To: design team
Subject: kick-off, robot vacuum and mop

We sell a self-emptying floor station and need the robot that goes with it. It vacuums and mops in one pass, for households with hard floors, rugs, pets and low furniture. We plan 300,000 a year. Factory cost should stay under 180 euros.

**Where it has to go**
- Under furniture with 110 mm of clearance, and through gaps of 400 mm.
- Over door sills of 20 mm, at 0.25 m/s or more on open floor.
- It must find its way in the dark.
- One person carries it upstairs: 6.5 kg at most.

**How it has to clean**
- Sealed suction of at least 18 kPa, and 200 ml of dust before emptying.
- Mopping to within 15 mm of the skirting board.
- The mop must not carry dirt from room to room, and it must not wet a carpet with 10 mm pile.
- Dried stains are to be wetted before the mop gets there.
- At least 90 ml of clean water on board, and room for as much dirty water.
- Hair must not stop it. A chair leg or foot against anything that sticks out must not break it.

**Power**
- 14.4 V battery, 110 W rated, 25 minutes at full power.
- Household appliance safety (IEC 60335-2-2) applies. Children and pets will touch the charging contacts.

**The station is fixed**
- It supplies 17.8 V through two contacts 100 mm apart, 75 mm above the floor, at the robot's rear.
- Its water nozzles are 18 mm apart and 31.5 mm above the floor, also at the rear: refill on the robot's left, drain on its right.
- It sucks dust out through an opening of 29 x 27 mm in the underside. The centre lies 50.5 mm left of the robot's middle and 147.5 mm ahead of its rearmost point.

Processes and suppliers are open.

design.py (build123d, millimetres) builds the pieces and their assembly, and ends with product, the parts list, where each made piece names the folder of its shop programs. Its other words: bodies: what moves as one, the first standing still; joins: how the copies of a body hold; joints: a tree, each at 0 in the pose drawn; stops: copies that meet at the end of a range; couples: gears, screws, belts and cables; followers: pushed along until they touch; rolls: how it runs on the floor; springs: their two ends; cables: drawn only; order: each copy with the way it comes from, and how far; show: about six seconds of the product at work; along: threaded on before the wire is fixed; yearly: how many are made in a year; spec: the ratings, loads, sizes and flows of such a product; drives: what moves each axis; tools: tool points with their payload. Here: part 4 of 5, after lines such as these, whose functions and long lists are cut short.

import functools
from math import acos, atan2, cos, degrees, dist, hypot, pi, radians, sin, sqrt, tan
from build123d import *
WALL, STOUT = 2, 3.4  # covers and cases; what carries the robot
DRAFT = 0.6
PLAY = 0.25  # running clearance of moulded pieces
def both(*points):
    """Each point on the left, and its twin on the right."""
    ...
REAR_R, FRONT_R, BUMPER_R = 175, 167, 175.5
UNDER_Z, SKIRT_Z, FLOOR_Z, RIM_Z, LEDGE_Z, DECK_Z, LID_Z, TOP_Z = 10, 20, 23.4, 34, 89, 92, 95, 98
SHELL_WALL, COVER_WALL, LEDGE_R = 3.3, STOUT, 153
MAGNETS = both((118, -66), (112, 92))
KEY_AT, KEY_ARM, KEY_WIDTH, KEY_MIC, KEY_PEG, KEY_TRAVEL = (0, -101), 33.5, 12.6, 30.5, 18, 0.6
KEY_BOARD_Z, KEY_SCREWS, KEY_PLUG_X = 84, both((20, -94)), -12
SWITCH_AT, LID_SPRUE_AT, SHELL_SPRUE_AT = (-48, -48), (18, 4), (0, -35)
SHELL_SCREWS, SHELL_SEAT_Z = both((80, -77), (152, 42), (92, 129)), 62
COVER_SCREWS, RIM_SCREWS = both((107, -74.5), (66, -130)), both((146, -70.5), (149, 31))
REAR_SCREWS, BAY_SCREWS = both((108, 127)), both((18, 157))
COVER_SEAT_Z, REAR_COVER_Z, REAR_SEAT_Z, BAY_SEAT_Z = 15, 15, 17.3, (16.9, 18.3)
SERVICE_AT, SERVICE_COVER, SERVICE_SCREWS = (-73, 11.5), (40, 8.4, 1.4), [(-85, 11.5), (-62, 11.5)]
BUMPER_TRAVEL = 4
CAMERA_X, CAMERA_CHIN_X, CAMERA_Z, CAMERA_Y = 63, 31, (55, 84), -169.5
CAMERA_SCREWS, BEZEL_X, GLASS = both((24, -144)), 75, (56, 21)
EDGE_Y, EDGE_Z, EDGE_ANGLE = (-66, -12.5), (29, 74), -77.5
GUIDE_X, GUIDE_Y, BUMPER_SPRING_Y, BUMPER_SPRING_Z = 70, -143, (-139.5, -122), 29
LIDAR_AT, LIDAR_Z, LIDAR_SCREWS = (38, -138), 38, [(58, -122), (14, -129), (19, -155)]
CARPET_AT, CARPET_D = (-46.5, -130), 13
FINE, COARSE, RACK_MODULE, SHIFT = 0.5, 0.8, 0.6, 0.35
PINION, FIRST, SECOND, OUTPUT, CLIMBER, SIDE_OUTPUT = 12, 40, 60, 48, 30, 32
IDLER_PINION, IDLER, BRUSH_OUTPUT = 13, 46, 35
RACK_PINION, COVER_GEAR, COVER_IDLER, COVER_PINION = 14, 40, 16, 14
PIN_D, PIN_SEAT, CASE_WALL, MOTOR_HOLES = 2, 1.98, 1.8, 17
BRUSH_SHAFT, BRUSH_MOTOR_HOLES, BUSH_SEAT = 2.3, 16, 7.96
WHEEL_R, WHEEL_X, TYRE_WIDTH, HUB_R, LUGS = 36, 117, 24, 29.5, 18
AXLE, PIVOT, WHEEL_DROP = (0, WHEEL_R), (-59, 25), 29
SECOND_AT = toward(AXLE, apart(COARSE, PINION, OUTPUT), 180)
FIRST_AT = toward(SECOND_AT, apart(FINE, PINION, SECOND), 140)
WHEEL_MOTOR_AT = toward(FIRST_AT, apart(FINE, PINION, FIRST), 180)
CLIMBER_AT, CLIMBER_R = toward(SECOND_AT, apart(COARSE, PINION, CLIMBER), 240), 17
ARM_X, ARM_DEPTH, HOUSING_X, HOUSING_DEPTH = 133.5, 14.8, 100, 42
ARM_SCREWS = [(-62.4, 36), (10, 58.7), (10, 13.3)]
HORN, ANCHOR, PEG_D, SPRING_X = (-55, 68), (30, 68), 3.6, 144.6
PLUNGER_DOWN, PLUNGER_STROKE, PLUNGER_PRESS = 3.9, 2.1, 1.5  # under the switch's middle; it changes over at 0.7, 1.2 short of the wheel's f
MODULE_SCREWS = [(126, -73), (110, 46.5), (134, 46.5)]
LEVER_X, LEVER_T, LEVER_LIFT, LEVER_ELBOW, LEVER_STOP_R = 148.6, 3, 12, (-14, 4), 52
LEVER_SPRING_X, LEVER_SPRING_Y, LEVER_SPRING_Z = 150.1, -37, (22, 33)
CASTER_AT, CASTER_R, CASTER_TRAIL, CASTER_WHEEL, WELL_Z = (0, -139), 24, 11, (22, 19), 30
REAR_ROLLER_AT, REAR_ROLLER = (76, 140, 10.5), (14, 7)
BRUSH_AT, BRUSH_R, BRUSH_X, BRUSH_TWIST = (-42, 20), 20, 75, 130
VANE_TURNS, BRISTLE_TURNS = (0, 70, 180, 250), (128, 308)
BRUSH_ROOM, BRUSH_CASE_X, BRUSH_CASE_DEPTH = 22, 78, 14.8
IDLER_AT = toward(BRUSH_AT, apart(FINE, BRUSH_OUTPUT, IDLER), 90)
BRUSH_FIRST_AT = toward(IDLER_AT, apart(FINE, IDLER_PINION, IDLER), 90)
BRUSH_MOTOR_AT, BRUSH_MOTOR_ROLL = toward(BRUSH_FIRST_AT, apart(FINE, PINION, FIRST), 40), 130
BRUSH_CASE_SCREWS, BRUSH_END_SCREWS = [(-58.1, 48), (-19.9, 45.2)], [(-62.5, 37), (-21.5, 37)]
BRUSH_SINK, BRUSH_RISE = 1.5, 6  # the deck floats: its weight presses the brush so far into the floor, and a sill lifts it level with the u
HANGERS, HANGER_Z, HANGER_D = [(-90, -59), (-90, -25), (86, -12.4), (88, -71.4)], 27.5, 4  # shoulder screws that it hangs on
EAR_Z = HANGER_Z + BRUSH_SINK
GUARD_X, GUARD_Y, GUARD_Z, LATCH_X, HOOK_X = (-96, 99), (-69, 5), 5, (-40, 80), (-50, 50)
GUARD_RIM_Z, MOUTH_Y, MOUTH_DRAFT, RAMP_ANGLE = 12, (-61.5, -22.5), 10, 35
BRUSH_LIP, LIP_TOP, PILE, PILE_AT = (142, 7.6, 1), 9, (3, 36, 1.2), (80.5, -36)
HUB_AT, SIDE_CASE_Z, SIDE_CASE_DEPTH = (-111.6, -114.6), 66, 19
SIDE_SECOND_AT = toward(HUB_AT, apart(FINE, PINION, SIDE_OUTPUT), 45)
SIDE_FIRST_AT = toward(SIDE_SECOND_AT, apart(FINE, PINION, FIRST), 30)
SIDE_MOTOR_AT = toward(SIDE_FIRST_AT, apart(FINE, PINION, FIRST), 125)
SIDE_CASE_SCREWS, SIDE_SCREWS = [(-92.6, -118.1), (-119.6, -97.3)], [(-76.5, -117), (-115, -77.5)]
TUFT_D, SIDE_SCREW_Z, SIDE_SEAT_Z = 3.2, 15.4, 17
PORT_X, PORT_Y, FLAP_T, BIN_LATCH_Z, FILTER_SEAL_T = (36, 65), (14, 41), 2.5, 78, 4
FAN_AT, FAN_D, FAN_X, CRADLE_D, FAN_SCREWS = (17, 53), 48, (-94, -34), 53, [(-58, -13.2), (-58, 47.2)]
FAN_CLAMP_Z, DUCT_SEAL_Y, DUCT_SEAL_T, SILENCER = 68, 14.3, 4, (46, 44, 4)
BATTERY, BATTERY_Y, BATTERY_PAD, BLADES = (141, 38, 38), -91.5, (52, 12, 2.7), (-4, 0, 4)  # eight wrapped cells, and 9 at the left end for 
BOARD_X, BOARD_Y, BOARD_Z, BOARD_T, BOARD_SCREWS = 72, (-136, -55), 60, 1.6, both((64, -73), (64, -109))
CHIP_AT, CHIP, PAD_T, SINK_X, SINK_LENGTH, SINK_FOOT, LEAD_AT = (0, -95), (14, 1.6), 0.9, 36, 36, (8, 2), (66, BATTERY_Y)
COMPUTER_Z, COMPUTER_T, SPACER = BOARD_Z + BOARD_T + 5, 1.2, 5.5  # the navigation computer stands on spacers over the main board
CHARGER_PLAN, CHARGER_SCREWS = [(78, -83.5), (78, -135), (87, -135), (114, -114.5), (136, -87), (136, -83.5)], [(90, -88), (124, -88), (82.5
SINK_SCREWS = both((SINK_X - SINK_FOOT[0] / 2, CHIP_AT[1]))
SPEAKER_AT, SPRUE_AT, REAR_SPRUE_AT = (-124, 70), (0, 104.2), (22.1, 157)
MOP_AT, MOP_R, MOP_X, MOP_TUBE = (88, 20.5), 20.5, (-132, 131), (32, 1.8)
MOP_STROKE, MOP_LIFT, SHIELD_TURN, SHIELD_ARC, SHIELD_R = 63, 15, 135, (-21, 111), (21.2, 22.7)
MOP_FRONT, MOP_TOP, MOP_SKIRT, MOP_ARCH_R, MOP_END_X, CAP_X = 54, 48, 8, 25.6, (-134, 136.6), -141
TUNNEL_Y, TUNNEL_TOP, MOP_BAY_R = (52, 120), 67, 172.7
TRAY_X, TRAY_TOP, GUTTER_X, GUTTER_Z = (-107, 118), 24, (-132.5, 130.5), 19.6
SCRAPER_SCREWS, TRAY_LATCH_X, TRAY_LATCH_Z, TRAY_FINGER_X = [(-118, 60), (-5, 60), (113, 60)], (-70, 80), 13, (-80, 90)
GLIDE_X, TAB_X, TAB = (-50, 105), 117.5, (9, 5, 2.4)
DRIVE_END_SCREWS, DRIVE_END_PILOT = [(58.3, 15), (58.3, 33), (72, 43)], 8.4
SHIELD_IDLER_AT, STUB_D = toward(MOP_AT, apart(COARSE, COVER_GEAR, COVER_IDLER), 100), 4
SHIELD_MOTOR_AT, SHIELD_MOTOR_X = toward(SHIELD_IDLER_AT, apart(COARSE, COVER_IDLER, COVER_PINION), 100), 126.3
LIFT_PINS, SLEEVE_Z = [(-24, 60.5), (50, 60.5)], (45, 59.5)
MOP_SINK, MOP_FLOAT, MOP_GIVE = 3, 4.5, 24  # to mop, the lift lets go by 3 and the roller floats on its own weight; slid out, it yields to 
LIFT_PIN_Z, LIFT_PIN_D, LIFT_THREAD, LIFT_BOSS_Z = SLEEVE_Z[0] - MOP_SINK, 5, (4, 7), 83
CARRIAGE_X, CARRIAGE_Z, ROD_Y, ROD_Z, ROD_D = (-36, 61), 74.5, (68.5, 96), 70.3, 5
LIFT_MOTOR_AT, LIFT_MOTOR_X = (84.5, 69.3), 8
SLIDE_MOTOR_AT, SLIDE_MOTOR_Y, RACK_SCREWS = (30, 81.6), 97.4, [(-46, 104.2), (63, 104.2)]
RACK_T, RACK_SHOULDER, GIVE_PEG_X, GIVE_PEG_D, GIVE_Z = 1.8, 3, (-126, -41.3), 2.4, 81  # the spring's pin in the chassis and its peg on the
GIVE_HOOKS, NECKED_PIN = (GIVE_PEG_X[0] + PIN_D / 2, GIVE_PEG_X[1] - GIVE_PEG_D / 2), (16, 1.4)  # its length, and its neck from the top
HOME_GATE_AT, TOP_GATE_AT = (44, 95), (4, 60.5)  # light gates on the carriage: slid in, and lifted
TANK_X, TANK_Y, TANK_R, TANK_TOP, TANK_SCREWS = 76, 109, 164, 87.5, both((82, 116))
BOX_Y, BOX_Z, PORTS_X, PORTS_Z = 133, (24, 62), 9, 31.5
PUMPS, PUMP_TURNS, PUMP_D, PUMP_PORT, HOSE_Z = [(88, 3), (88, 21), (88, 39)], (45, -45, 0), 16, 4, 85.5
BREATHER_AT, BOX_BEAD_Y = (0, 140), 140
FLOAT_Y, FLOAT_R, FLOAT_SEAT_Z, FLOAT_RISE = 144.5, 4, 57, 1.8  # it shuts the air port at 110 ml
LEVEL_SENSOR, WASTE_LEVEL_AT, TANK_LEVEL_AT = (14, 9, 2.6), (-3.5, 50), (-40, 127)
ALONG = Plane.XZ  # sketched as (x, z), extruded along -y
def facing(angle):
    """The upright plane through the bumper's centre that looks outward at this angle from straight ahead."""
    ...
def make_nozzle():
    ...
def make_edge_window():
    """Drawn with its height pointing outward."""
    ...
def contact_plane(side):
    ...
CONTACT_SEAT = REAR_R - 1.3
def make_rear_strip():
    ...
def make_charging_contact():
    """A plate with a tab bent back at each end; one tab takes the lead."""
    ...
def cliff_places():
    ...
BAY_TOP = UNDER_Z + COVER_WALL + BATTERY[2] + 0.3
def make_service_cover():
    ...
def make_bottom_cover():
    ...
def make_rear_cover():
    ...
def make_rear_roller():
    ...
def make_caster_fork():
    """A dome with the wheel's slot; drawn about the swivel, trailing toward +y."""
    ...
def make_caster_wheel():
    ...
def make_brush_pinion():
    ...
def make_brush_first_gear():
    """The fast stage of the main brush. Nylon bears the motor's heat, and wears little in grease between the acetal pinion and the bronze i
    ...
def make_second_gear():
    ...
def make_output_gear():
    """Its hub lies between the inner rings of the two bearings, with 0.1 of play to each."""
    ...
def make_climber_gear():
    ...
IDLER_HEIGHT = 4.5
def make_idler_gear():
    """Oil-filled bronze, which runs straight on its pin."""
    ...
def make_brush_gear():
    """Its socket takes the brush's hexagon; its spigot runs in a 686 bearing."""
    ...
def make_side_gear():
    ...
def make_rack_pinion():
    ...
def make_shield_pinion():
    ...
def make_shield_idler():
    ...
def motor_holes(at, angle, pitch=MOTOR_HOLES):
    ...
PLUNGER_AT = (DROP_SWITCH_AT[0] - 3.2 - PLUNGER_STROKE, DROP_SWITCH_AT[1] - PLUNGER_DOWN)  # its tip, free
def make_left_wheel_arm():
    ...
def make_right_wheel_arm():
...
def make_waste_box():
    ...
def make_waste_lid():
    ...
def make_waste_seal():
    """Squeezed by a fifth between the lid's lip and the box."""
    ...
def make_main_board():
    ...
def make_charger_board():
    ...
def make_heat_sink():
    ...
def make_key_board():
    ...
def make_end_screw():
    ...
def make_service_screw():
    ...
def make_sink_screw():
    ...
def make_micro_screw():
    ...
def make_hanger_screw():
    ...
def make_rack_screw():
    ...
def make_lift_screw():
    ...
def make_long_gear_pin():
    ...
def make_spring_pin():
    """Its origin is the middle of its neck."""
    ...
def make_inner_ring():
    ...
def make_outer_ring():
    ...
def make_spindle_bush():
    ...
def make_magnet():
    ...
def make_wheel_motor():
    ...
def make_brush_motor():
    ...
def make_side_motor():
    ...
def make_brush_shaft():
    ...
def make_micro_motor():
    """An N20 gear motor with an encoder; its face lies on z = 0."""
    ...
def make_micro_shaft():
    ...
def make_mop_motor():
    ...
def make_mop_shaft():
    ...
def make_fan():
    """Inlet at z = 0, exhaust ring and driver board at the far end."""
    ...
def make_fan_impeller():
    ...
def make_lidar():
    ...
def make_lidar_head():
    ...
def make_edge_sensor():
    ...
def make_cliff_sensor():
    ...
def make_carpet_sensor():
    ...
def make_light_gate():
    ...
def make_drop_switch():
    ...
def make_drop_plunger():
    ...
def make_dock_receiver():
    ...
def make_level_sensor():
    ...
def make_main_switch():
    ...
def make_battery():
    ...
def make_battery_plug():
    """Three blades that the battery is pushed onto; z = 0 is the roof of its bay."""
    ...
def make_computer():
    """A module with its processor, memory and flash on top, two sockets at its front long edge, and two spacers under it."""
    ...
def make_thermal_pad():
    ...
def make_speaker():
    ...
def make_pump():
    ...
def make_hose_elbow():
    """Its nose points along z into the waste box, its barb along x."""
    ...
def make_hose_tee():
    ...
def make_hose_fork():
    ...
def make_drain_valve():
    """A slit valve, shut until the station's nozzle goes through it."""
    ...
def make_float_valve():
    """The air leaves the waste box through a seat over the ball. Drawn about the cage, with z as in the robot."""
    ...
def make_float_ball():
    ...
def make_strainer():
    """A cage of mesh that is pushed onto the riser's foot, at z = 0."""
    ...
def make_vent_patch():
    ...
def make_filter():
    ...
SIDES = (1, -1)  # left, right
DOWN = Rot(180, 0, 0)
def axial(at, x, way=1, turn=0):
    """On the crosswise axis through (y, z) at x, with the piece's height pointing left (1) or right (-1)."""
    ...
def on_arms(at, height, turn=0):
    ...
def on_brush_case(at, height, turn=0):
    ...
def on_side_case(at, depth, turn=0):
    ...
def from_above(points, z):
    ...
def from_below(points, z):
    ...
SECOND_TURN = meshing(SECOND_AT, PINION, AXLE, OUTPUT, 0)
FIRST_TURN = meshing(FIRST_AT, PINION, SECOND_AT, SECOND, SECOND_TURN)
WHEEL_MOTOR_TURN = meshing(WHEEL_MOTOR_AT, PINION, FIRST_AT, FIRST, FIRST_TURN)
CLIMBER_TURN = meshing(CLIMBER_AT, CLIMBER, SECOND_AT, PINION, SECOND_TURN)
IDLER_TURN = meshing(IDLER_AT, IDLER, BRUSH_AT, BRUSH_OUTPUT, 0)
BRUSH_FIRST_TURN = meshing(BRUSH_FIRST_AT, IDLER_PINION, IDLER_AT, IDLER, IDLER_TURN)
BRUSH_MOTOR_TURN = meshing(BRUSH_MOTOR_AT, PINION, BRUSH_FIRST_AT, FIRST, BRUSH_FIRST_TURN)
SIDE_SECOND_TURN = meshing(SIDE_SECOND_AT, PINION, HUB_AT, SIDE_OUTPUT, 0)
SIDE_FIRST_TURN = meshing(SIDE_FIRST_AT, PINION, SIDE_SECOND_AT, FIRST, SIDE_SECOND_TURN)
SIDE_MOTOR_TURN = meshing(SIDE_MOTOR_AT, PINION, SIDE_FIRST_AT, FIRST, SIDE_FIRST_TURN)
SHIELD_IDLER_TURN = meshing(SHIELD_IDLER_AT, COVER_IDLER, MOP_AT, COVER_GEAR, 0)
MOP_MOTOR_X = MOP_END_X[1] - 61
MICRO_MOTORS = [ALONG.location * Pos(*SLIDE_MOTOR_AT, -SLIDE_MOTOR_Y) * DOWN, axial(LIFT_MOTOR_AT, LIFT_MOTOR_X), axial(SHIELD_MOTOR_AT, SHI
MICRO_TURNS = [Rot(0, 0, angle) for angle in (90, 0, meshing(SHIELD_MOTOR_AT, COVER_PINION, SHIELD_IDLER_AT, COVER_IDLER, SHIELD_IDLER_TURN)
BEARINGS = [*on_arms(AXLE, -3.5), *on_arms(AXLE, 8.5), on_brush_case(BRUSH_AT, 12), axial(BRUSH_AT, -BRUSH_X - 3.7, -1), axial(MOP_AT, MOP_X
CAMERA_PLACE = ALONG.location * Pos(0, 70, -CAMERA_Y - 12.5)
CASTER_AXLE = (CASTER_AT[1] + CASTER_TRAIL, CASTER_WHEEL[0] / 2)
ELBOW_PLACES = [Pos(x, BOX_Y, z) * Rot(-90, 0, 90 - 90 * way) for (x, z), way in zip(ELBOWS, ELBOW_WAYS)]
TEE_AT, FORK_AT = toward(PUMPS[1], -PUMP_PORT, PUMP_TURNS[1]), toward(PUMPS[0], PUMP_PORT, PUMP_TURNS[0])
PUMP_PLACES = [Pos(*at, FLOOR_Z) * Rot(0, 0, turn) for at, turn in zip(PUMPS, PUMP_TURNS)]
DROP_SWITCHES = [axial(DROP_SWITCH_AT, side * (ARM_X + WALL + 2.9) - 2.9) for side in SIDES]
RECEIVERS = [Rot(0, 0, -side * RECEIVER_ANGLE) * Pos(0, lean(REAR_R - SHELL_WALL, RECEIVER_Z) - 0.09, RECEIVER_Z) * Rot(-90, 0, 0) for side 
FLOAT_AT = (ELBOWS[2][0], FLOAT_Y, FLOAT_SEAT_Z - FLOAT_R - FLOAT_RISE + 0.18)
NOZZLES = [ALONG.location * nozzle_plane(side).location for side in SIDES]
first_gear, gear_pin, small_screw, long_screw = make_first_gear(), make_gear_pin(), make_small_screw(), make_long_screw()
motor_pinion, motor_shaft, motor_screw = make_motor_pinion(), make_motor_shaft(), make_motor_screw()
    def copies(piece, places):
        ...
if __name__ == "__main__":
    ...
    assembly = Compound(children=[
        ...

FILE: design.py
        *copies(make_nozzle(), NOZZLES),  # Jet nozzle
        facing(EDGE_ANGLE).location * make_edge_window(),  # Edge window-1
        facing(EDGE_ANGLE).location * Pos(0, 55, FRONT_R + 1.5) * make_edge_sensor(),  # Edge sensor-1
        Location() * make_rear_strip(),  # Rear strip-1
        *copies(make_charging_contact(), [contact_plane(side).location * Pos(0, 0, CONTACT_SEAT) for side in SIDES]),  # Charging contact
        *copies(make_dock_receiver(), RECEIVERS),  # Dock receiver
        *copies(make_magnet(), from_above(MAGNETS, DECK_Z - 5.4) + from_above(MAGNETS, DECK_Z - 2.3)),  # Lid magnet
        Pos(*SWITCH_AT, DECK_Z - 5) * make_main_switch(),  # Main switch-1
        Location() * make_bottom_cover(),  # Bottom cover-1
        Location() * make_service_cover(),  # Service cover-1
        *copies(make_service_screw(), from_below(SERVICE_SCREWS, UNDER_Z)),  # Service screw
        Location() * make_rear_cover(),  # Rear cover-1
        axial(REAR_ROLLER_AT[1:], REAR_ROLLER_AT[0]) * make_rear_roller(),  # Rear roller-1
        axial(REAR_ROLLER_AT[1:], REAR_ROLLER_AT[0] - 7) * make_roller_pin(),  # Roller pin-1
        Pos(*CASTER_AT) * make_caster_fork(),  # Caster fork-1
        axial(CASTER_AXLE, 0) * make_caster_wheel(),  # Caster wheel-1
        axial(CASTER_AXLE, -12) * make_caster_axle(),  # Caster axle-1
        Pos(*CASTER_AT, 42.2) * make_caster_stem(),  # Caster stem-1
        axial((0, 0), HOUSING_X) * make_left_wheel_housing(),  # Left wheel housing-1
        axial((0, 0), -HOUSING_X) * make_right_wheel_housing(),  # Right wheel housing-1
        axial((0, 0), ARM_X) * make_left_wheel_arm(),  # Left wheel arm-1
        axial((0, 0), -ARM_X) * make_right_wheel_arm(),  # Right wheel arm-1
        axial((0, 0), ARM_X) * make_left_arm_cover(),  # Left arm cover-1
        axial((0, 0), -ARM_X) * make_right_arm_cover(),  # Right arm cover-1
        *copies(make_wheel_motor(), on_arms(WHEEL_MOTOR_AT, 0, 90)),  # Wheel motor
        *copies(motor_shaft, on_arms(WHEEL_MOTOR_AT, 0)),  # Wheel motor shaft
        *copies(motor_pinion, [*on_arms(WHEEL_MOTOR_AT, 3.6, WHEEL_MOTOR_TURN), on_side_case(SIDE_MOTOR_AT, 2.7, SIDE_MOTOR_TURN)]),  # Motor pinion
        *copies(first_gear, [*on_arms(FIRST_AT, 3.9, FIRST_TURN), on_side_case(SIDE_FIRST_AT, 3.1, SIDE_FIRST_TURN), on_side_case(SIDE_SECOND_AT, 7.5, SIDE_SECOND_TURN)]),  # First gear
        *copies(make_second_gear(), on_arms(SECOND_AT, 2.3, SECOND_TURN)),  # Second gear
        *copies(make_output_gear(), on_arms(AXLE, 2.5)),  # Output gear
        *copies(make_climber_gear(), on_arms(CLIMBER_AT, 2.3, CLIMBER_TURN)),  # Climber gear
        *copies(make_climber_hub(), on_arms(CLIMBER_AT, -3.9, CLIMBER_TURN)),  # Climber hub
        *copies(make_climbing_wheel(), on_arms(CLIMBER_AT, -3.9, CLIMBER_TURN)),  # Climbing wheel
        *copies(gear_pin, [*on_arms(FIRST_AT, 0.4), *on_arms(SECOND_AT, 0.4), *on_arms(CLIMBER_AT, 0.4), on_brush_case(BRUSH_FIRST_AT, 0.4), on_brush_case(IDLER_AT, 0.4)]),  # Gear pin
        *copies(make_wheel_axle(), on_arms(AXLE, -28)),  # Wheel axle
        *copies(make_inner_ring(), BEARINGS),  # Bearing inner ring
        *copies(make_outer_ring(), BEARINGS),  # Bearing outer ring
        *copies(make_wheel_hub(), on_arms(AXLE, WHEEL_X - ARM_X)),  # Wheel hub
        *copies(make_tyre(), on_arms(AXLE, WHEEL_X - ARM_X)),  # Tyre
        *copies(make_sill_lever(), [axial((0, 0), side * (LEVER_X + LEVER_T / 2)) for side in SIDES]),  # Sill lever
        *copies(make_lever_spring(), from_above(both((LEVER_SPRING_X, LEVER_SPRING_Y)), LEVER_SPRING_Z[0])),  # Lever spring
        *copies(make_pivot_pin(), on_arms(PIVOT, LEVER_X + LEVER_T + PLAY - ARM_X)),  # Pivot pin
        *copies(make_wheel_spring(), [ALONG.location * Pos(side * SPRING_X, HORN[1], PEG_D / 2 - 0.04 - ANCHOR[0]) for side in SIDES]),  # Wheel spring
        *copies(make_drop_switch(), DROP_SWITCHES),  # Wheel drop switch
        *copies(make_drop_plunger(), DROP_SWITCHES),  # Drop switch plunger

        Location() * make_brush_housing(),  # Brush housing-1
        on_brush_case((0, 0), 0) * make_brush_case(),  # Brush gear case-1
        on_brush_case((0, 0), 0) * make_brush_case_cover(),  # Brush gear cover-1
        on_brush_case(BRUSH_MOTOR_AT, 0, BRUSH_MOTOR_ROLL) * make_brush_motor(),  # Brush motor-1
        on_brush_case(BRUSH_MOTOR_AT, 0) * make_brush_shaft(),  # Brush motor shaft-1
        on_brush_case(BRUSH_MOTOR_AT, 3.6, BRUSH_MOTOR_TURN) * make_brush_pinion(),  # Brush pinion-1
        on_brush_case(BRUSH_FIRST_AT, 3.9, BRUSH_FIRST_TURN) * make_brush_first_gear(),  # Brush first gear-1
        on_brush_case(IDLER_AT, 7.7 + IDLER_HEIGHT, IDLER_TURN) * DOWN * make_idler_gear(),  # Idler gear-1
        on_brush_case(BRUSH_AT, 8) * make_brush_gear(),  # Brush gear-1
        axial(BRUSH_AT, 0) * make_brush_core(),  # Brush core-1
        axial(BRUSH_AT, 0) * make_brush_vanes(),  # Brush vanes-1
        *copies(make_bristle_strip(), [axial(BRUSH_AT, 0, 1, turn) for turn in BRISTLE_TURNS]),  # Bristle strip
        axial(BRUSH_AT, -BRUSH_X) * make_brush_plug(),  # Brush plug-1
        axial(BRUSH_AT, -BRUSH_X - 3.7) * Rot(0, 180, 0) * make_bearing_cap(),  # Brush bearing cap-1
        Location() * make_brush_guard(),  # Brush guard-1
        Pos(0, MOUTH_Y[1] - (LIP_TOP - GUARD_Z) * tan(radians(MOUTH_DRAFT)), LIP_TOP) * Rot(90 + MOUTH_DRAFT, 0, 0) * make_brush_lip(),  # Brush lip-1
        *copies(make_pile_strip(), from_below(both(PILE_AT), GUARD_Z)),  # Pile strip
        *copies(make_hanger_screw(), from_above(HANGERS, HANGER_Z)),  # Hanger screw
        on_side_case((0, 0), 0) * make_side_case(),  # Side gear case-1
        on_side_case((0, 0), 0) * make_side_case_cover(),  # Side gear cover-1
        on_side_case(SIDE_MOTOR_AT, 0, 35) * make_side_motor(),  # Side brush motor-1
        on_side_case(SIDE_MOTOR_AT, 0) * motor_shaft,  # Side brush motor shaft-1
        *copies(make_long_gear_pin(), [on_side_case(at, 0.5) for at in (SIDE_FIRST_AT, SIDE_SECOND_AT)]),  # Long gear pin
        on_side_case(HUB_AT, 12.4) * make_side_gear(),  # Side gear-1
        on_side_case(HUB_AT, 16.5) * make_spindle_bush(),  # Spindle bush-1
        Pos(*HUB_AT, SPINDLE_Z) * make_side_spindle(),  # Side spindle-1
        Pos(*HUB_AT) * make_side_coupling(),  # Side brush coupling-1
        Pos(*HUB_AT) * make_side_brush(),  # Side brush-1
        Pos(*HUB_AT) * make_long_tuft(),  # Outer tuft-1
        Pos(*HUB_AT) * make_short_tuft(),  # Inner tuft-1
        Pos(*HUB_AT, SIDE_SCREW_Z) * DOWN * small_screw,  # Side brush screw-1
        Location() * make_dust_bin(),  # Dust bin-1
        Location() * make_bin_lid(),  # Bin lid-1
        Pos(0, 0, FLOOR_Z - FLAP_T) * make_bin_flap(),  # Bin flap-1
        Location() * make_filter(),  # Filter-1
        Pos(FILTER_X[0], 0, FILTER_Z[1]) * Rot(0, -DRAFT, 0) * axial((0, -FILTER_Z[1]), -FILTER_SEAL_T) * make_filter_seal(),  # Filter seal-1
        ALONG.location * Pos(0, 0, DUCT_SEAL_Y) * make_duct_seal(),  # Duct seal-1
        axial(FAN_AT, FAN_X[1]) * make_fan(),  # Suction fan-1
        axial(FAN_AT, FAN_X[1]) * make_fan_impeller(),  # Fan impeller-1
        axial(FAN_AT, FAN_X[1]) * make_fan_cradle(),  # Fan cradle-1
        Location() * make_fan_clamp(),  # Fan clamp-1
        axial(FAN_AT, -HOUSING_X) * make_silencer(),  # Silencer-1
        Location() * make_mop_housing(),  # Mop housing-1
        axial((0, 0), MOP_END_X[1]) * make_drive_end(),  # Mop drive end-1
        axial(MOP_AT, MOP_MOTOR_X, -1) * make_mop_motor(),  # Mop motor-1
        axial(MOP_AT, MOP_MOTOR_X, -1) * make_mop_shaft(),  # Mop motor shaft-1
        axial(MOP_AT, MOP_MOTOR_X - 4.6, -1) * make_mop_dog(),  # Mop drive dog-1
        axial(MOP_AT, MOP_MOTOR_X - 5, -1) * make_mop_socket(),  # Mop drive socket-1
        axial(MOP_AT, 0) * make_mop_tube(),  # Mop tube-1
        axial(MOP_AT, 0) * make_mop_cloth(),  # Mop cloth-1
        axial(MOP_AT, MOP_X[0]) * make_mop_plug(),  # Mop plug-1
        axial(MOP_AT, 0) * make_mop_shield(),  # Carpet cover-1
        axial((0, 0), 0) * make_mop_cap(),  # Mop end cap-1
        Pos(0, 0, 12.6) * make_cap_catch(),  # End cap catch-1
        axial(DISC_AT, CAP_X + 0.4, -1) * make_cap_disc(),  # End cap disc-1
        axial((0, 0), CAP_X - 1) * make_felt_pad(),  # Felt pad-1
        Pos(TAB_X, MOP_AT[0] + MOP_ARCH_R + 0.17, MOP_SKIRT + TAB[1] / 2) * Rot(-89.2, 0, 0) * make_housing_tab(),  # Housing tab-1
        Location() * make_manifold(),  # Rinse manifold-1
        Pos(0, 0, TRAY_TOP) * make_scraper(),  # Scraper-1
        Location() * make_drain_tray(),  # Drain tray-1
        Pos(*DRAIN_AT, MOP_SKIRT + 6) * make_strainer(),  # Strainer-1
        Location() * make_carriage(),  # Mop carriage-1
        *copies(make_guide_rod(), [axial((y, ROD_Z), 0) for y in ROD_Y]),  # Guide rod
        Location() * make_slide_rack(),  # Slide rack-1
        axial((RACK_SCREWS[0][1], GIVE_Z), GIVE_HOOKS[0] - 0.02) * make_give_spring(),  # Give spring-1
        Pos(GIVE_PEG_X[0], RACK_SCREWS[0][1], GIVE_Z) * make_spring_pin(),  # Spring pin-1
        axial((0, 0), 0) * make_lift_rack(),  # Lift rack-1
        *copies(make_lift_screw(), from_below(LIFT_PINS, CARRIAGE_Z)),  # Lift screw
        *copies(make_light_gate(), [Pos(*HOME_GATE_AT, CARRIAGE_Z + WALL) * Rot(0, 0, 90), Pos(*TOP_GATE_AT, CARRIAGE_Z) * DOWN]),  # Mop light gate
        *copies(make_micro_motor(), MICRO_MOTORS),  # Micro gear motor
        *copies(make_micro_shaft(), [place * turn for place, turn in zip(MICRO_MOTORS, MICRO_TURNS)]),  # Micro gear motor shaft
        *copies(make_rack_pinion(), [place * turn * Pos(0, 0, 4) for place, turn in zip(MICRO_MOTORS[:2], MICRO_TURNS)]),  # Rack pinion
        MICRO_MOTORS[2] * MICRO_TURNS[2] * Pos(0, 0, 3.7) * make_shield_pinion(),  # Cover pinion-1
        axial(SHIELD_IDLER_AT, MOP_END_X[1] - 3.4, 1, SHIELD_IDLER_TURN) * make_shield_idler(),  # Cover idler-1
        Location() * make_clean_tank(),  # Clean tank-1
        Location() * make_tank_lid(),  # Tank lid-1
        Pos(*BREATHER_AT, TANK_TOP) * make_vent_patch(),  # Vent patch-1
        Location() * make_waste_box(),  # Waste box-1
        Location() * make_waste_lid(),  # Waste box lid-1
        Location() * make_waste_seal(),  # Waste box seal-1
        Pos(*FLOAT_AT[:2]) * make_float_valve(),  # Float valve-1
        Pos(*FLOAT_AT) * make_float_ball(),  # Float ball-1
        *copies(make_level_sensor(), [Pos(WASTE_LEVEL_AT[0], BOX_Y - 3.32, WASTE_LEVEL_AT[1]) * Rot(90 - DRAFT, 0, 0), Pos(*TANK_LEVEL_AT, TUNNEL_TOP) * DOWN]),  # Level sensor
        Pos(-PORTS_X, REAR_R - 11, PORTS_Z) * Rot(-90, 0, 0) * make_drain_valve(),  # Drain valve-1
        ELBOW_PLACES[0] * make_hose_elbow(),  # Refill elbow-1
        *copies(make_hose_elbow(), ELBOW_PLACES[1:]),  # Hose elbow
        Location() * make_pump_holder(),  # Pump holder-1
        PUMP_PLACES[0] * make_pump(),  # Jet pump-1
        PUMP_PLACES[1] * make_pump(),  # Rinse pump-1
        PUMP_PLACES[2] * make_pump(),  # Air pump-1
        Pos(*TEE_AT, HOSE_Z) * make_hose_tee(),  # Hose tee-1
        Pos(*FORK_AT, HOSE_Z) * make_hose_fork(),  # Hose fork-1
        Pos(0, BATTERY_Y, UNDER_Z + COVER_WALL) * make_battery(),  # Battery-1
        Pos(*LEAD_AT, BAY_TOP) * make_battery_plug(),  # Battery plug-1
        Pos(0, BATTERY_Y, BAY_TOP + 1.5 - BATTERY_PAD[2]) * make_battery_pad(),  # Battery pad-1
        Pos(0, 0, BOARD_Z) * make_main_board(),  # Main board-1
        Pos(0, 0, BOARD_Z) * make_charger_board(),  # Charger board-1
        Pos(*CHIP_AT, COMPUTER_Z) * make_computer(),  # Navigation computer-1
        Pos(*CHIP_AT, COMPUTER_Z + COMPUTER_T + CHIP[1]) * make_thermal_pad(),  # Thermal pad-1
        Pos(*CHIP_AT, COMPUTER_Z + COMPUTER_T) * make_heat_sink(),  # Heat sink-1
        Pos(0, 0, KEY_BOARD_Z) * make_key_board(),  # Key board-1
        Pos(*LIDAR_AT, LIDAR_Z) * make_lidar(),  # Lidar-1
        Pos(*LIDAR_AT, LIDAR_Z) * make_lidar_head(),  # Lidar head-1
        *copies(make_cliff_sensor(), [place * Pos(0, 0, SKIRT_Z) for place in cliff_places()]),  # Cliff sensor
        Pos(*CARPET_AT, SKIRT_Z) * make_carpet_sensor(),  # Carpet sensor-1
        Pos(*SPEAKER_AT, TUNNEL_TOP) * make_speaker(),  # Speaker-1
        *copies(long_screw, from_above(SHELL_SCREWS, SHELL_SEAT_Z + WALL)),  # Shell screw
        *copies(long_screw, from_below(COVER_SCREWS, COVER_SEAT_Z - 1.6) + from_below(RIM_SCREWS, SKIRT_Z - 1.3) + from_below(REAR_SCREWS, REAR_SEAT_Z)),  # Cover screw
        *copies(long_screw, from_above(both(*MODULE_SCREWS), FLOOR_Z + WALL) + from_above(SIDE_SCREWS, SIDE_CASE_Z - SIDE_CASE_DEPTH + CASE_WALL) + from_above(FAN_SCREWS, FAN_CLAMP_Z + WALL) + from_above(TANK_SCREWS, CARRIAGE_Z + WALL)),  # Module screw
        *copies(long_screw, from_above(BOARD_SCREWS + CHARGER_SCREWS, BOARD_Z + BOARD_T)),  # Board screw
        *copies(make_sink_screw(), from_above(SINK_SCREWS, COMPUTER_Z + COMPUTER_T + SINK_FOOT[1])),  # Sink screw
        *copies(small_screw, from_below(BAY_SCREWS, BAY_SEAT_Z[0])),  # Bay screw
        *copies(long_screw, from_above(LIDAR_SCREWS, LIDAR_Z + WALL)),  # Lidar screw
        *copies(small_screw, [place for at in ARM_SCREWS for place in on_arms(at, WALL + 1.8)] + [on_brush_case(at, WALL + 1.8) for at in BRUSH_CASE_SCREWS] + [on_side_case(at, WALL + 1.8) for at in SIDE_CASE_SCREWS] + [on_brush_case(at, WALL) for at in BRUSH_END_SCREWS]),  # Case screw
        *copies(make_end_screw(), [axial(at, MOP_END_X[1] - 3.2) for at in DRIVE_END_SCREWS]),  # Drive end screw
        *copies(small_screw, from_below(SCRAPER_SCREWS, TRAY_TOP)),  # Scraper screw
        *copies(make_rack_screw(), from_above(RACK_SCREWS, CARRIAGE_Z)),  # Rack screw
        *copies(small_screw, [CAMERA_PLACE * Pos(side * 25, 0) * DOWN for side in SIDES] + from_below(CAMERA_SCREWS, CAMERA_Z[1] - 2.3) + from_below(KEY_SCREWS, KEY_BOARD_Z)),  # Deck screw
        *copies(motor_screw, [place for at in motor_holes(WHEEL_MOTOR_AT, 90) for place in on_arms(at, WALL)] + [on_brush_case(at, WALL) for at in motor_holes(BRUSH_MOTOR_AT, BRUSH_MOTOR_ROLL, BRUSH_MOTOR_HOLES)] + [on_side_case(at, WALL) for at in motor_holes(SIDE_MOTOR_AT, 35)] + [axial(at, MOP_MOTOR_X - WALL, -1) for at in motor_holes(MOP_AT, 90)]),  # Motor screw
        *copies(make_micro_screw(), [place * Pos(*at, BRACKET) for place in MICRO_MOTORS for at in n20_holes((0, 0))]),  # Micro screw
    ])


# Product


def named(name, *numbers):
    return [f"{name}-{number}" for number in numbers]


def up_to(name, last, first=1):
    return named(name, *range(first, last + 1))


def made(name, material, finish, folder=None, **more):
    return {name: {"folder": folder or name.lower().replace(" ", "_"), "material": material, "finish": finish, **more}}


def bought(names, what, finish=None, grams=None, **more):
    facts = {key: value for key, value in dict(finish=finish, grams=grams, **more).items() if value}
    return {name: {"bought": what, **facts} for name in names.split(", ")}


def tapped(points, diameter, pitch, depth):
    return [{"male": False, "d": diameter, "pitch": pitch, "from": [*at, 0], "to": [*at, -depth]} for at in points]


def shank(diameter, pitch, length):
    return [{"male": True, "d": diameter, "pitch": pitch, "from": [0, 0, 0], "to": [0, 0, -length]}]


def hinge(name, on, at, axis, **more):
    return {"name": name, "type": "hinge", "on": on, "moves": name, "at": list(at), "axis": axis, **more}


def slide(name, on, at, axis, stroke, **more):
    return {"name": name, "type": "slide", "on": on, "moves": name, "at": list(at), "axis": axis, "range": [0, stroke], **more}


def geared(follows, drive, count, mate, gear, mate_gear):
    return {"follows": follows, "drive": drive, "ratio": -mate / count, "between": [gear, mate_gear]}


def put(copies, way, travel):
    return {"put": [copies] if isinstance(copies, str) else copies, "from": list(way), "travel": travel}


def group(name, first, *steps):
    return {"group": name, "steps": [{"put": [first] if isinstance(first, str) else first}, *steps]}


def bearing(number):
    return [f"Bearing inner ring-{number}", f"Bearing outer ring-{number}"]


LEFT, RIGHT, REAR, AHEAD, UP, BELOW = [1, 0, 0], [-1, 0, 0], [0, 1, 0], [0, -1, 0], [0, 0, 1], [0, 0, -1]
WHITE, BLACK, SLATE, GREY, BLUE, IVORY = "#f1f0f2 plastic", "#0c0c0d plastic", "#3a3b3e plastic", "#8d8d90", "#1e7be0 plastic", "#e9e6dc plastic"
ACETAL, FILLED, STAINLESS, DARK = "acetal (POM)", "PBT-GF30", "stainless steel 304", "#3a3b3e paint"
MOTOR_THREADS, BRUSH_MOTOR_THREADS = (tapped(motor_holes((0, 0), 0, pitch), 2.5, 0.45, 4) for pitch in (MOTOR_HOLES, BRUSH_MOTOR_HOLES))

pieces = {
    **made("Chassis", FILLED, BLACK), **made("Top shell", "PC-ABS", WHITE), **made("Lid", "PC-ABS", "#a5a19e paint"), **made("Button", "PC", "#b9b7b8 plastic"),
    **made("Bumper", "PC-ABS", WHITE), **made("Bumper retainer", "PC-ABS", SLATE), **made("Lidar window", "PC", BLACK), **made("Edge window", "PC", BLACK),
    **made("Camera bezel", "ABS", BLACK), **made("Camera window", "PC", "#17181b plastic"), **made("Jet nozzle", "ABS", "#4a4a4e plastic"), **made("Rear strip", "PC", BLACK),
    **made("Charging contact", "phosphor bronze", "nickel"), **made("Bottom cover", FILLED, SLATE), **made("Service cover", "ABS", SLATE), **made("Rear cover", FILLED, SLATE),
    **made("Rear roller", ACETAL, SLATE), **made("Caster fork", ACETAL, SLATE), **made("Caster wheel", ACETAL, GREY + " plastic"),
    **made("Left wheel housing", FILLED, SLATE), **made("Right wheel housing", FILLED, SLATE),
    **{name: piece for hand in ("Left", "Right") for part in ("wheel arm", "arm cover") for name, piece in made(f"{hand} {part}", "zinc", DARK).items()},
    **made("Second gear", "sintered bronze", "bronze"), **made("Brush first gear", "PA6", IVORY), **made("Idler gear", "sintered bronze", "bronze"),
    **{name: piece for gear in ("Output gear", "Climber gear") for name, piece in made(gear, "sintered steel", "steel").items()},
    **{name: piece for gear in ("Motor pinion", "Brush pinion", "First gear", "Brush gear", "Side gear", "Rack pinion", "Cover pinion", "Cover idler", "Slide rack", "Lift rack") for name, piece in made(gear, ACETAL, IVORY).items()},
    **made("Wheel hub", "PC-ABS", SLATE), **made("Tyre", "TPE", GREY + " rubber"), **made("Climbing wheel", "TPU", GREY + " rubber"), **made("Climber hub", FILLED, SLATE), **made("Sill lever", "PA6", BLUE),
    **{name: piece for pin in ("Wheel axle", "Pivot pin", "Caster stem", "Caster axle", "Roller pin", "Side spindle") for name, piece in made(pin, "cold-heading steel C10C", "zinc steel").items()},
    **{name: piece for spring in ("Wheel spring", "Lever spring", "Bumper spring", "Button spring", "Give spring") for name, piece in made(spring, "spring steel", "steel").items()},
    **made("Brush housing", FILLED, SLATE), **made("Brush gear case", "zinc", "zinc"), **made("Brush gear cover", "zinc", "zinc"), **made("Brush guard", "ABS", SLATE),
    **made("Brush core", "ABS", BLUE), **made("Brush vanes", "TPE", "#2b2c30 rubber"), **made("Brush plug", ACETAL, SLATE), **made("Brush bearing cap", ACETAL, BLUE),
    **made("Brush lip", "rubber EPDM", "#2b2c30 rubber"), **made("Pile strip", "felt", "#55565a felt"),
    **made("Side gear case", FILLED, BLACK), **made("Side gear cover", FILLED, BLACK), **made("Side brush coupling", ACETAL, BLUE), **made("Side brush", "TPU", BLUE),
    **made("Dust bin", "PC", "clear"), **made("Bin lid", "ABS", SLATE), **made("Bin flap", "rubber EPDM", "#55565a rubber"), **made("Duct seal", "foam", "black foam"), **made("Silencer", "foam", "grey foam"),
    **made("Filter seal", "foam", "black foam"), **made("Battery pad", "foam", "black foam"), **made("Waste box seal", "rubber EPDM", "black rubber"),
    **made("Fan cradle", "rubber EPDM", "black rubber"), **made("Fan clamp", "PC-ABS", BLACK), **made("Pump holder", "rubber EPDM", "black rubber"),
    **made("Mop housing", "PC-ABS", WHITE), **made("Mop drive end", "zinc", "#f1f0f2 paint"), **made("Mop end cap", "PC-ABS", WHITE), **made("End cap catch", "PC-ABS", BLUE), **made("End cap disc", "ABS", BLUE),
    **made("Mop drive dog", "sintered stainless steel", "stainless steel"), **made("Mop drive socket", "ABS", SLATE), **made("Mop plug", "ABS", SLATE), **made("Mop tube", "ABS", SLATE), **made("Felt pad", "felt", "#a9a7a8 felt"),
    **made("Carpet cover", ACETAL, WHITE), **made("Rinse manifold", "PC-ABS", WHITE), **made("Scraper", STAINLESS, "stainless steel"), **made("Drain tray", "ABS", WHITE), **made("Housing tab", "ABS", BLUE),
    **made("Mop carriage", "zinc", DARK, threads=[{"male": False, "d": LIFT_THREAD[0], "pitch": 0.7, "from": [*at, CARRIAGE_Z], "to": [*at, LIFT_BOSS_Z]} for at in LIFT_PINS]), **made("Guide rod", STAINLESS, "stainless steel"),
    **made("Clean tank", "ABS", IVORY), **made("Tank lid", "ABS", IVORY), **made("Waste box", "ABS", WHITE), **made("Waste box lid", "ABS", WHITE),
    **made("Main board", "FR4", "green"), **made("Charger board", "FR4", "green"), **made("Key board", "FR4", "green"), **made("Heat sink", "aluminium 6063-T6", "aluminium"),
    **bought("Navigation computer", "computer module 72 x 42, quad-core processor with neural unit, 2 GB RAM, 8 GB flash, MIPI camera port, 7 to 20 V 3 W", "green", 24),
    **bought("Thermal pad", "silicone thermal pad 13 x 13 x 1", "#7d9ac0 rubber", 0.4, material="silicone"),
    **bought("Wheel motor", "DC motor 370, 14.4 V 8 W, 5400 rpm, with magnetic encoder", "zinc steel", 70, threads=MOTOR_THREADS),
    **bought("Wheel motor shaft", "DC motor 370, 14.4 V 8 W, 5400 rpm, with magnetic encoder", "steel", 0.3),
    **bought("Brush motor", "DC motor 385, 14.4 V 18 W, 11000 rpm", "zinc steel", 95, threads=BRUSH_MOTOR_THREADS),
    **bought("Brush motor shaft", "DC motor 385, 14.4 V 18 W, 11000 rpm", "steel", 0.3),
    **bought("Side brush motor", "DC motor 310, 14.4 V 2 W, 6000 rpm", "zinc steel", 30, threads=MOTOR_THREADS),
    **bought("Side brush motor shaft", "DC motor 310, 14.4 V 2 W, 6000 rpm", "steel", 0.3),
    **bought("Mop motor", "planetary gear motor 22 mm, 14.4 V 10 W, 36:1, 220 rpm, with Hall encoder and shaft seal", "zinc steel", 105, threads=tapped(motor_holes((0, 0), 90), 2.5, 0.45, 4)),
    **bought("Mop motor shaft", "planetary gear motor 22 mm, 14.4 V 10 W, 36:1, 220 rpm, with Hall encoder and shaft seal", "stainless steel", 1.7),
    **bought("Micro gear motor", "micro gear motor N20, 12 V 1 W, 298:1, 60 rpm, with magnetic encoder", "brass", 12, threads=tapped(n20_holes((0, 0)), 1.6, 0.35, 2)),
    **bought("Micro gear motor shaft", "micro gear motor N20, 12 V 1 W, 298:1, 60 rpm, with magnetic encoder", "steel", 0.7),
    **bought("Suction fan", "brushless suction fan motor 48 mm, 14.4 V 65 W, 22 kPa, with driver and speed sensor", BLACK, 185),
    **bought("Fan impeller", "brushless suction fan motor 48 mm, 14.4 V 65 W, 22 kPa, with driver and speed sensor", "aluminium", 9),
    **bought("Lidar", "time-of-flight lidar 5 V 1.2 W, with spin motor and encoder", BLACK, 36),
    **bought("Lidar head", "time-of-flight lidar 5 V 1.2 W, with spin motor and encoder", BLACK, 18),

    **bought("Jet pump", "diaphragm water pump 12 V 2.5 W, 46 kPa, with check valves", IVORY, 24),
    **bought("Rinse pump", "diaphragm water pump 12 V 1.5 W, with check valves", IVORY, 24),
    **bought("Air pump", "diaphragm air pump 12 V 2 W, with check valves", IVORY, 24),
    **bought("Battery", "lithium-ion battery pack 14.4 V 4 Ah, 4S2P 18650 power cells for 3 C charge, with protection board and thermistor", "#2f62b5 plastic", 410),
    **bought("Camera", "camera module 5 V 1 W, colour and structured light, with fill lamp and MIPI lead", BLACK, 14),
    **bought("Edge sensor", "3D edge sensor module 5 V 0.3 W", BLACK, 7),
    **bought("Cliff sensor", "infrared cliff sensor 3.3 V 0.05 W", BLACK, 2),
    **bought("Carpet sensor", "ultrasonic carpet sensor 3.3 V 0.03 W", BLACK, 3),
    **bought("Bumper light gate, Mop light gate", "slotted light gate 3.3 V 0.03 W", BLACK, 1),
    **bought("Dock receiver", "infrared receiver module 38 kHz, 3.3 V 0.005 W", BLACK, 0.6),
    **bought("Level sensor", "capacitive water level sensor 3.3 V 0.01 W, senses through a wall", BLACK, 0.7),
    **bought("Wheel drop switch", "sealed sub-miniature microswitch 30 V 0.1 A, plunger stroke 2.1", BLACK, 1),
    **bought("Drop switch plunger", "sealed sub-miniature microswitch 30 V 0.1 A, plunger stroke 2.1", "red plastic", 0.02),
    **bought("Main switch", "miniature rocker switch 24 V 10 A", "red plastic", 3),
    **bought("Speaker", "speaker 28 mm, 8 ohm 2 W", BLACK, 8),
    **bought("Hose elbow", "soft elbow for hose 2.5 x 4, with sealing nose", IVORY, 0.4, material="TPE"),
    **bought("Refill elbow", "soft elbow for hose 2.5 x 4, with sealing nose and duckbill check valve", IVORY, 0.4, material="TPE"),
    **bought("Hose tee", "soft tee for hose 2.5 x 4", IVORY, 0.4, material="TPE"), **bought("Hose fork", "soft two-way fork for hose 2.5 x 4", IVORY, 0.5, material="TPE"),
    **bought("Drain valve", "self-sealing slit valve 5 mm, opens at 15 kPa", "#55565a rubber", 0.1, material="TPE"),
    **bought("Float valve", "float shut-off valve for an air port, with hollow ball 8 mm", IVORY, 1.2, material="ABS"),
    **bought("Float ball", "float shut-off valve for an air port, with hollow ball 8 mm", "white plastic", 0.1, material="PP"),
    **bought("Strainer", "push-on suction strainer for a 4 mm pipe, mesh 0.4", IVORY, 0.4, material="PP"),
    **bought("Vent patch", "self-adhesive ePTFE vent membrane 8 mm", "white plastic", 0.02),
    **bought("Battery plug", "blade connector for a battery pack, 3 poles, 15 A", "brass", 2),
    **bought("Filter", "pleated filter cartridge E11", "white paper", 14),
    **bought("Mop cloth", "microfibre roller sleeve 32 x 41", "#b4b3b6 fabric", 45, material="fabric"),
    **bought("Bristle strip", "nylon bristle strip, helical", "#3c3d42 plastic", 3),
    **bought("Outer tuft, Inner tuft", "tuft of nylon bristles 0.2 mm", "#a7a5a8 plastic", 0.3),
    **bought("Spindle bush", "sintered bronze bush 4 x 8 x 8", "bronze", 2),
    **bought("Shoulder screw", "thread-forming shoulder screw 2.9 x 7, shoulder 4 x 3.9", "zinc steel", 1, threads=shank(2.9, -1.1, 7)),
    **bought("Hanger screw", "thread-forming shoulder screw 2.9 x 7, shoulder 4 x 9.5", "zinc steel", 1.7, threads=shank(2.9, -1.1, 7)),
    **bought("Rack screw", "thread-forming shoulder screw 2.2 x 6, shoulder 3 x 2", "zinc steel", 0.5, threads=shank(2.2, -0.8, 6)),
    **bought("Service screw", "countersunk tapping screw 2.2 x 6.5", "blackened steel", 0.16, threads=[{"male": True, "d": 2.2, "pitch": -0.8, "from": [0, 0, -1], "to": [0, 0, -6.5]}]),
    **bought("Lift screw", "stainless shoulder screw M4 x 7, shoulder 5 x 32.5, with a locking patch", "stainless steel", 6.4, material=STAINLESS, threads=shank(LIFT_THREAD[0], 0.7, LIFT_THREAD[1])),
    **bought("Bearing inner ring, Bearing outer ring", "BEARING 686"),  # sealed, and stainless in the mop's cap
    **bought("Lid magnet", "MAGNET 6x3"),
    **bought("Gear pin", "ISO2338 2x14"), **bought("Long gear pin", "ISO2338 2x18"), **bought("Spring pin", "grooved pin with neck DIN 1469 2 x 16", "steel", 0.4),
    **bought("Shell screw, Cover screw, Module screw, Board screw, Lidar screw", "TAPPING 2.9x9.5"),
    **bought("Case screw, Deck screw, Bay screw, Side brush screw", "TAPPING 2.2x6.5"), **bought("Sink screw", "TAPPING 2.9x16"),
    **bought("Scraper screw", "TAPPING 2.2x6.5", "stainless steel", material=STAINLESS), **bought("Drive end screw", "TAPPING 2.2x9.5", "stainless steel", material=STAINLESS),
    **bought("Motor screw", "ISO7045 M2.5x5"), **bought("Micro screw", "ISO4762 M1.6x3"),  # both with a locking patch
}

bodies, joints, couples, stops, joins, springs, drives, followers, wheel_modules = {"frame": ["Chassis-1"]}, [], [], [], [], [], [], [], []

for n, hand, side in ((1, "Left", 1), (2, "Right", -1)):
    one = lambda name: f"{name}-{n}"
    arm, cover, housing = (f"{hand} {part}-1" for part in ("wheel arm", "arm cover", "wheel housing"))
    swing, wheel, second, first, rotor, climber, lever, plunger = (f"{hand.lower()} {link}" for link in ("suspension", "wheel", "second gear", "first gear", "wheel rotor", "climber", "sill lever", "drop switch"))
    outboard, inboard, x = [side, 0, 0], [-side, 0, 0], side * ARM_X
    case_screws, motor_screws = named("Case screw", n, n + 2, n + 4), named("Motor screw", n, n + 2)
    bodies |= {
        swing: [arm, cover, one("Wheel motor"), *named("Gear pin", n, n + 2), *named("Bearing outer ring", n, n + 2), *case_screws, *motor_screws, one("Lever spring")],
        wheel: [*map(one, ("Wheel hub", "Tyre", "Wheel axle", "Output gear")), *named("Bearing inner ring", n, n + 2)],
        second: [one("Second gear")], first: [one("First gear")], rotor: [one("Wheel motor shaft"), one("Motor pinion")],
        climber: [*map(one, ("Climber gear", "Climber hub", "Climbing wheel")), f"Gear pin-{n + 4}"], lever: [one("Sill lever")], plunger: [one("Drop switch plunger")],
    }
    joints += [
        hinge(swing, "frame", (x, *PIVOT), RIGHT, range=[0, WHEEL_DROP], lifted=True, holds_by="load"),
        hinge(wheel, swing, (side * WHEEL_X, *AXLE), LEFT),
        *(hinge(link, swing, (x, *at), LEFT) for link, at in ((second, SECOND_AT), (first, FIRST_AT), (rotor, WHEEL_MOTOR_AT), (climber, CLIMBER_AT))),
        hinge(lever, swing, (side * LEVER_X, *PIVOT), LEFT, range=[0, LEVER_LIFT]),
        slide(plunger, "frame", (side * (ARM_X + WALL + 2.9), *PLUNGER_AT), REAR, PLUNGER_STROKE),
    ]
    couples += [
        geared(second, wheel, PINION, OUTPUT, one("Second gear"), one("Output gear")),
        geared(first, second, PINION, SECOND, one("First gear"), one("Second gear")),
        geared(rotor, first, PINION, FIRST, one("Motor pinion"), one("First gear")),
        geared(climber, second, CLIMBER, PINION, one("Climber gear"), one("Second gear")),
    ]
    stops += [
        {"joint": swing, "at": 0, "between": [one("Wheel motor"), housing]}, {"joint": swing, "at": WHEEL_DROP, "between": [arm, housing]},
        *({"joint": lever, "at": end, "between": [one("Sill lever"), cover]} for end in (0, LEVER_LIFT)),
    ]
    joins += [
        *([pin, arm, "press"] for pin in named("Gear pin", n, n + 2)), [one("Bearing outer ring"), arm, "glue"], [f"Bearing outer ring-{n + 2}", cover, "glue"],
        *([copy, one("Wheel axle"), "press"] for copy in (one("Wheel hub"), one("Output gear"))), *([ring, one("Wheel axle"), "glue"] for ring in named("Bearing inner ring", n, n + 2)),
        [one("Tyre"), one("Wheel hub"), "overmould"], [one("Motor pinion"), one("Wheel motor shaft"), "press"],
        *([copy, one("Climber gear"), "press"] for copy in (one("Climber hub"), f"Gear pin-{n + 4}")), [one("Climbing wheel"), one("Climber hub"), "overmould"],
        [one("Pivot pin"), housing, "press"], [one("Wheel drop switch"), housing, "glue"],
    ]
    springs += [
        {"copy": one("Wheel spring"), "from": ["frame", [side * SPRING_X, ANCHOR[0] - PEG_D / 2, ANCHOR[1]]], "to": [swing, [side * SPRING_X, HORN[0] + PEG_D / 2, HORN[1]]]},
        {"copy": one("Lever spring"), "from": [swing, [side * LEVER_SPRING_X, LEVER_SPRING_Y, LEVER_SPRING_Z[1]]], "to": [lever, [side * LEVER_SPRING_X, LEVER_SPRING_Y, LEVER_SPRING_Z[0]]]},
        {"copy": one("Bumper spring"), "from": ["frame", [side * GUIDE_X, BUMPER_SPRING_Y[1], BUMPER_SPRING_Z]], "to": ["bumper", [side * GUIDE_X, BUMPER_SPRING_Y[0], BUMPER_SPRING_Z]]},
    ]
    followers += [{"joint": plunger, "between": [one("Drop switch plunger"), arm], "toward": -1}]
    drives += [{"joint": wheel, "by": [one("Wheel motor"), one("Wheel motor shaft")], "rated": 0.4, "peak": 1, "speed": 480}]
    wheel_modules += [
        group(f"{wheel} axle", one("Wheel axle"), put(one("Output gear"), outboard, 20)),
        group(f"{wheel} with tyre", one("Wheel hub"), {"put": [one("Tyre")], "in_place": "poured"}),
        group(f"{climber} with pin", one("Climber gear"), put(f"Gear pin-{n + 4}", outboard, 12)),
        group(f"{climber} wheel", one("Climber hub"), {"put": [one("Climbing wheel")], "in_place": "poured"}),
        group(f"{swing} cover", cover, put(bearing(n + 2), inboard, 15)),
        group(
            f"{swing} arm", arm, put(bearing(n), outboard, 15), put(named("Gear pin", n, n + 2), outboard, 15), put([one("Wheel motor"), one("Wheel motor shaft")], inboard, 15),
            put(motor_screws, outboard, 15), put(one("Motor pinion"), outboard, 15), put(f"@{wheel} axle", outboard, 45), put(f"@{climber} with pin", outboard, 22),
            put(one("First gear"), outboard, 15), put(one("Second gear"), outboard, 15), put(f"@{swing} cover", outboard, 15), put(case_screws, outboard, 20),
            put(f"@{climber} wheel", inboard, 40), put(f"@{wheel} with tyre", inboard, 40),
        ),
        group(
            f"{wheel} module", housing, put(f"@{swing} arm", outboard, 50), put([one("Wheel drop switch"), one("Drop switch plunger")], outboard, 15), put(one("Sill lever"), outboard, 10),
            put(one("Pivot pin"), outboard, 50), put(one("Lever spring"), outboard, 10), put(one("Wheel spring"), outboard, 15), *([put("Silencer-1", inboard, 10)] if hand == "Right" else []),
        ),
    ]

bodies |= {
    "bumper": ["Bumper-1", "Lidar window-1", "Bumper retainer-1", *up_to("Shoulder screw", 2)],
    "caster": ["Caster fork-1", "Caster stem-1", "Caster axle-1"], "caster wheel": ["Caster wheel-1"], "rear roller": ["Rear roller-1"],
    "brush deck": [
        "Brush housing-1", "Brush gear case-1", "Brush gear cover-1", "Brush motor-1", "Brush bearing cap-1", "Brush guard-1", "Brush lip-1", "Duct seal-1", *up_to("Pile strip", 2),
        *named("Gear pin", 7, 8), *named("Case screw", 7, 8, 11, 12), *named("Motor screw", 5, 6), *named("Bearing outer ring", 5, 6),
    ],
    "main brush": ["Brush gear-1", "Brush core-1", "Brush vanes-1", *up_to("Bristle strip", 2), "Brush plug-1", *named("Bearing inner ring", 5, 6)],
    "brush idler": ["Idler gear-1"], "brush first gear": ["Brush first gear-1"], "brush rotor": ["Brush motor shaft-1", "Brush pinion-1"],
    "side brush": ["Side spindle-1", "Side gear-1", "Side brush coupling-1", "Side brush-1", "Outer tuft-1", "Inner tuft-1", "Side brush screw-1"],
    "side second gear": ["First gear-4"], "side first gear": ["First gear-3"], "side rotor": ["Side brush motor shaft-1", "Motor pinion-3"],
    "mop give": ["Slide rack-1"], "mop slide": ["Mop carriage-1", *up_to("Micro gear motor", 2), *up_to("Micro screw", 4), *up_to("Lift screw", 2), *up_to("Mop light gate", 2)], "mop lift": ["Lift rack-1"],
    "slide pinion": ["Micro gear motor shaft-1", "Rack pinion-1"], "lift pinion": ["Micro gear motor shaft-2", "Rack pinion-2"],
    "cover pinion": ["Micro gear motor shaft-3", "Cover pinion-1"], "cover idler": ["Cover idler-1"],
    "mop float": [
        "Mop housing-1", "Mop drive end-1", "Mop motor-1", "Mop end cap-1", "End cap catch-1", "End cap disc-1", "Felt pad-1", "Housing tab-1", "Rinse manifold-1", "Scraper-1", "Drain tray-1", "Strainer-1",
        "Micro gear motor-3", "Bearing outer ring-7", *named("Micro screw", 5, 6), *named("Motor screw", 9, 10), *up_to("Drive end screw", 3), *up_to("Scraper screw", 3),
    ],
    "mop roller": ["Mop tube-1", "Mop cloth-1", "Mop plug-1", "Mop drive socket-1", "Mop drive dog-1", "Mop motor shaft-1", "Bearing inner ring-7"],
    "carpet cover": ["Carpet cover-1"], "button": ["Button-1"], "lidar": ["Lidar head-1"], "fan": ["Fan impeller-1"], "waste float": ["Float ball-1"],
}

joints += [
    slide("bumper", "frame", (0, GUIDE_Y, FLOOR_Z), REAR, BUMPER_TRAVEL), slide("button", "frame", (*KEY_AT, DECK_Z), BELOW, KEY_TRAVEL),
    hinge("caster", "frame", (*CASTER_AT, WELL_Z), UP), hinge("caster wheel", "caster", (0, *CASTER_AXLE), LEFT), hinge("rear roller", "frame", REAR_ROLLER_AT, LEFT),
    slide("brush deck", "frame", (0, BRUSH_AT[0], EAR_Z), UP, BRUSH_RISE, range=[-BRUSH_SINK, BRUSH_RISE], lifted=True, holds_by="load"),
    *(hinge(link, "brush deck", (BRUSH_CASE_X, *at), LEFT) for link, at in (("main brush", BRUSH_AT), ("brush idler", IDLER_AT), ("brush first gear", BRUSH_FIRST_AT), ("brush rotor", BRUSH_MOTOR_AT))),
    *(hinge(link, "frame", (*at, SIDE_CASE_Z - SIDE_CASE_DEPTH), UP) for link, at in (("side brush", HUB_AT), ("side second gear", SIDE_SECOND_AT), ("side first gear", SIDE_FIRST_AT), ("side rotor", SIDE_MOTOR_AT))),
    slide("mop give", "frame", (0, RACK_SCREWS[0][1], CARRIAGE_Z), LEFT, MOP_GIVE, after={"mop slide": MOP_STROKE}),
    slide("mop slide", "mop give", (0, ROD_Y[0], ROD_Z), RIGHT, MOP_STROKE),
    slide("mop lift", "mop slide", (sum(LIFT_RACK_X) / 2, LIFT_RACK_BACK, LIFT_MOTOR_AT[1]), UP, MOP_LIFT, range=[-MOP_SINK, MOP_LIFT]),
    slide("mop float", "mop lift", (*LIFT_PINS[0], SLEEVE_Z[1]), UP, MOP_FLOAT, holds_by="load"),
    hinge("mop roller", "mop float", (0, *MOP_AT), LEFT),
    hinge("carpet cover", "mop float", (MOP_X[1], *MOP_AT), RIGHT, range=[0, SHIELD_TURN], after={"mop lift": MOP_LIFT}),
    hinge("slide pinion", "mop slide", (SLIDE_MOTOR_AT[0], SLIDE_MOTOR_Y, SLIDE_MOTOR_AT[1]), AHEAD),
    hinge("lift pinion", "mop slide", (LIFT_MOTOR_X, *LIFT_MOTOR_AT), RIGHT),
    hinge("cover idler", "mop float", (MOP_END_X[1] - 2, *SHIELD_IDLER_AT), RIGHT),
    hinge("cover pinion", "mop float", (SHIELD_MOTOR_X, *SHIELD_MOTOR_AT), RIGHT),
    hinge("lidar", "frame", (*LIDAR_AT, LIDAR_Z), UP), hinge("fan", "frame", (FAN_X[1], *FAN_AT), LEFT),
    slide("waste float", "frame", FLOAT_AT, UP, FLOAT_RISE, holds_by="load"),
]

springs += [
    {"copy": "Button spring-1", "from": ["frame", [*KEY_AT, KEY_BOARD_Z + BOARD_T]], "to": ["button", [*KEY_AT, KEY_BOARD_Z + BOARD_T + KEY_SPRING[2]]]},
    {"copy": "Give spring-1", "from": ["frame", [GIVE_HOOKS[0], RACK_SCREWS[0][1], GIVE_Z]], "to": ["mop give", [GIVE_HOOKS[1], RACK_SCREWS[0][1], GIVE_Z]]},
]

RACK_RATIO = 360 / (pi * RACK_MODULE * RACK_PINION)  # degrees of the pinion to a millimetre

couples += [
    geared("brush idler", "main brush", IDLER, BRUSH_OUTPUT, "Idler gear-1", "Brush gear-1"),
    geared("brush first gear", "brush idler", IDLER_PINION, IDLER, "Brush first gear-1", "Idler gear-1"),
    geared("brush rotor", "brush first gear", PINION, FIRST, "Brush pinion-1", "Brush first gear-1"),
    geared("side second gear", "side brush", PINION, SIDE_OUTPUT, "First gear-4", "Side gear-1"),
    geared("side first gear", "side second gear", PINION, FIRST, "First gear-3", "First gear-4"),
    geared("side rotor", "side first gear", PINION, FIRST, "Motor pinion-3", "First gear-3"),
    geared("cover idler", "carpet cover", COVER_IDLER, COVER_GEAR, "Cover idler-1", "Carpet cover-1"),
    geared("cover pinion", "cover idler", COVER_PINION, COVER_IDLER, "Cover pinion-1", "Cover idler-1"),
    {"follows": "slide pinion", "drive": "mop slide", "ratio": RACK_RATIO, "between": ["Rack pinion-1", "Slide rack-1"]},
    {"follows": "lift pinion", "drive": "mop lift", "ratio": RACK_RATIO, "between": ["Rack pinion-2", "Lift rack-1"]},
]

stops += [
    *({"joint": "bumper", "at": end, "between": ["Shoulder screw-1", "Chassis-1"]} for end in (0, BUMPER_TRAVEL)),
    {"joint": "brush deck", "at": -BRUSH_SINK, "between": ["Brush housing-1", "Chassis-1"]}, {"joint": "brush deck", "at": BRUSH_RISE, "between": ["Brush housing-1", "Hanger screw-1"]},
    *({"joint": "mop give", "at": end, "between": ["Slide rack-1", "Rack screw-1"]} for end in (0, MOP_GIVE)),
    *({"joint": "mop slide", "at": end, "between": ["Mop carriage-1", "Chassis-1"]} for end in (0, MOP_STROKE)),
    {"joint": "button", "at": 0, "between": ["Button-1", "Top shell-1"]}, {"joint": "button", "at": KEY_TRAVEL, "between": ["Button-1", "Key board-1"]},
    {"joint": "mop lift", "at": -MOP_SINK, "between": ["Mop housing-1", "Lift screw-1"]}, {"joint": "mop lift", "at": MOP_LIFT, "between": ["Mop housing-1", "Mop carriage-1"]},
    *({"joint": "mop float", "at": end, "between": ["Mop housing-1", "Lift rack-1"]} for end in (0, MOP_FLOAT)),
    *({"joint": "waste float", "at": end, "between": ["Float ball-1", "Float valve-1"]} for end in (0, FLOAT_RISE)),
]


def joined(how, host, *copies):
    return [[copy, host, how] for copy in copies]
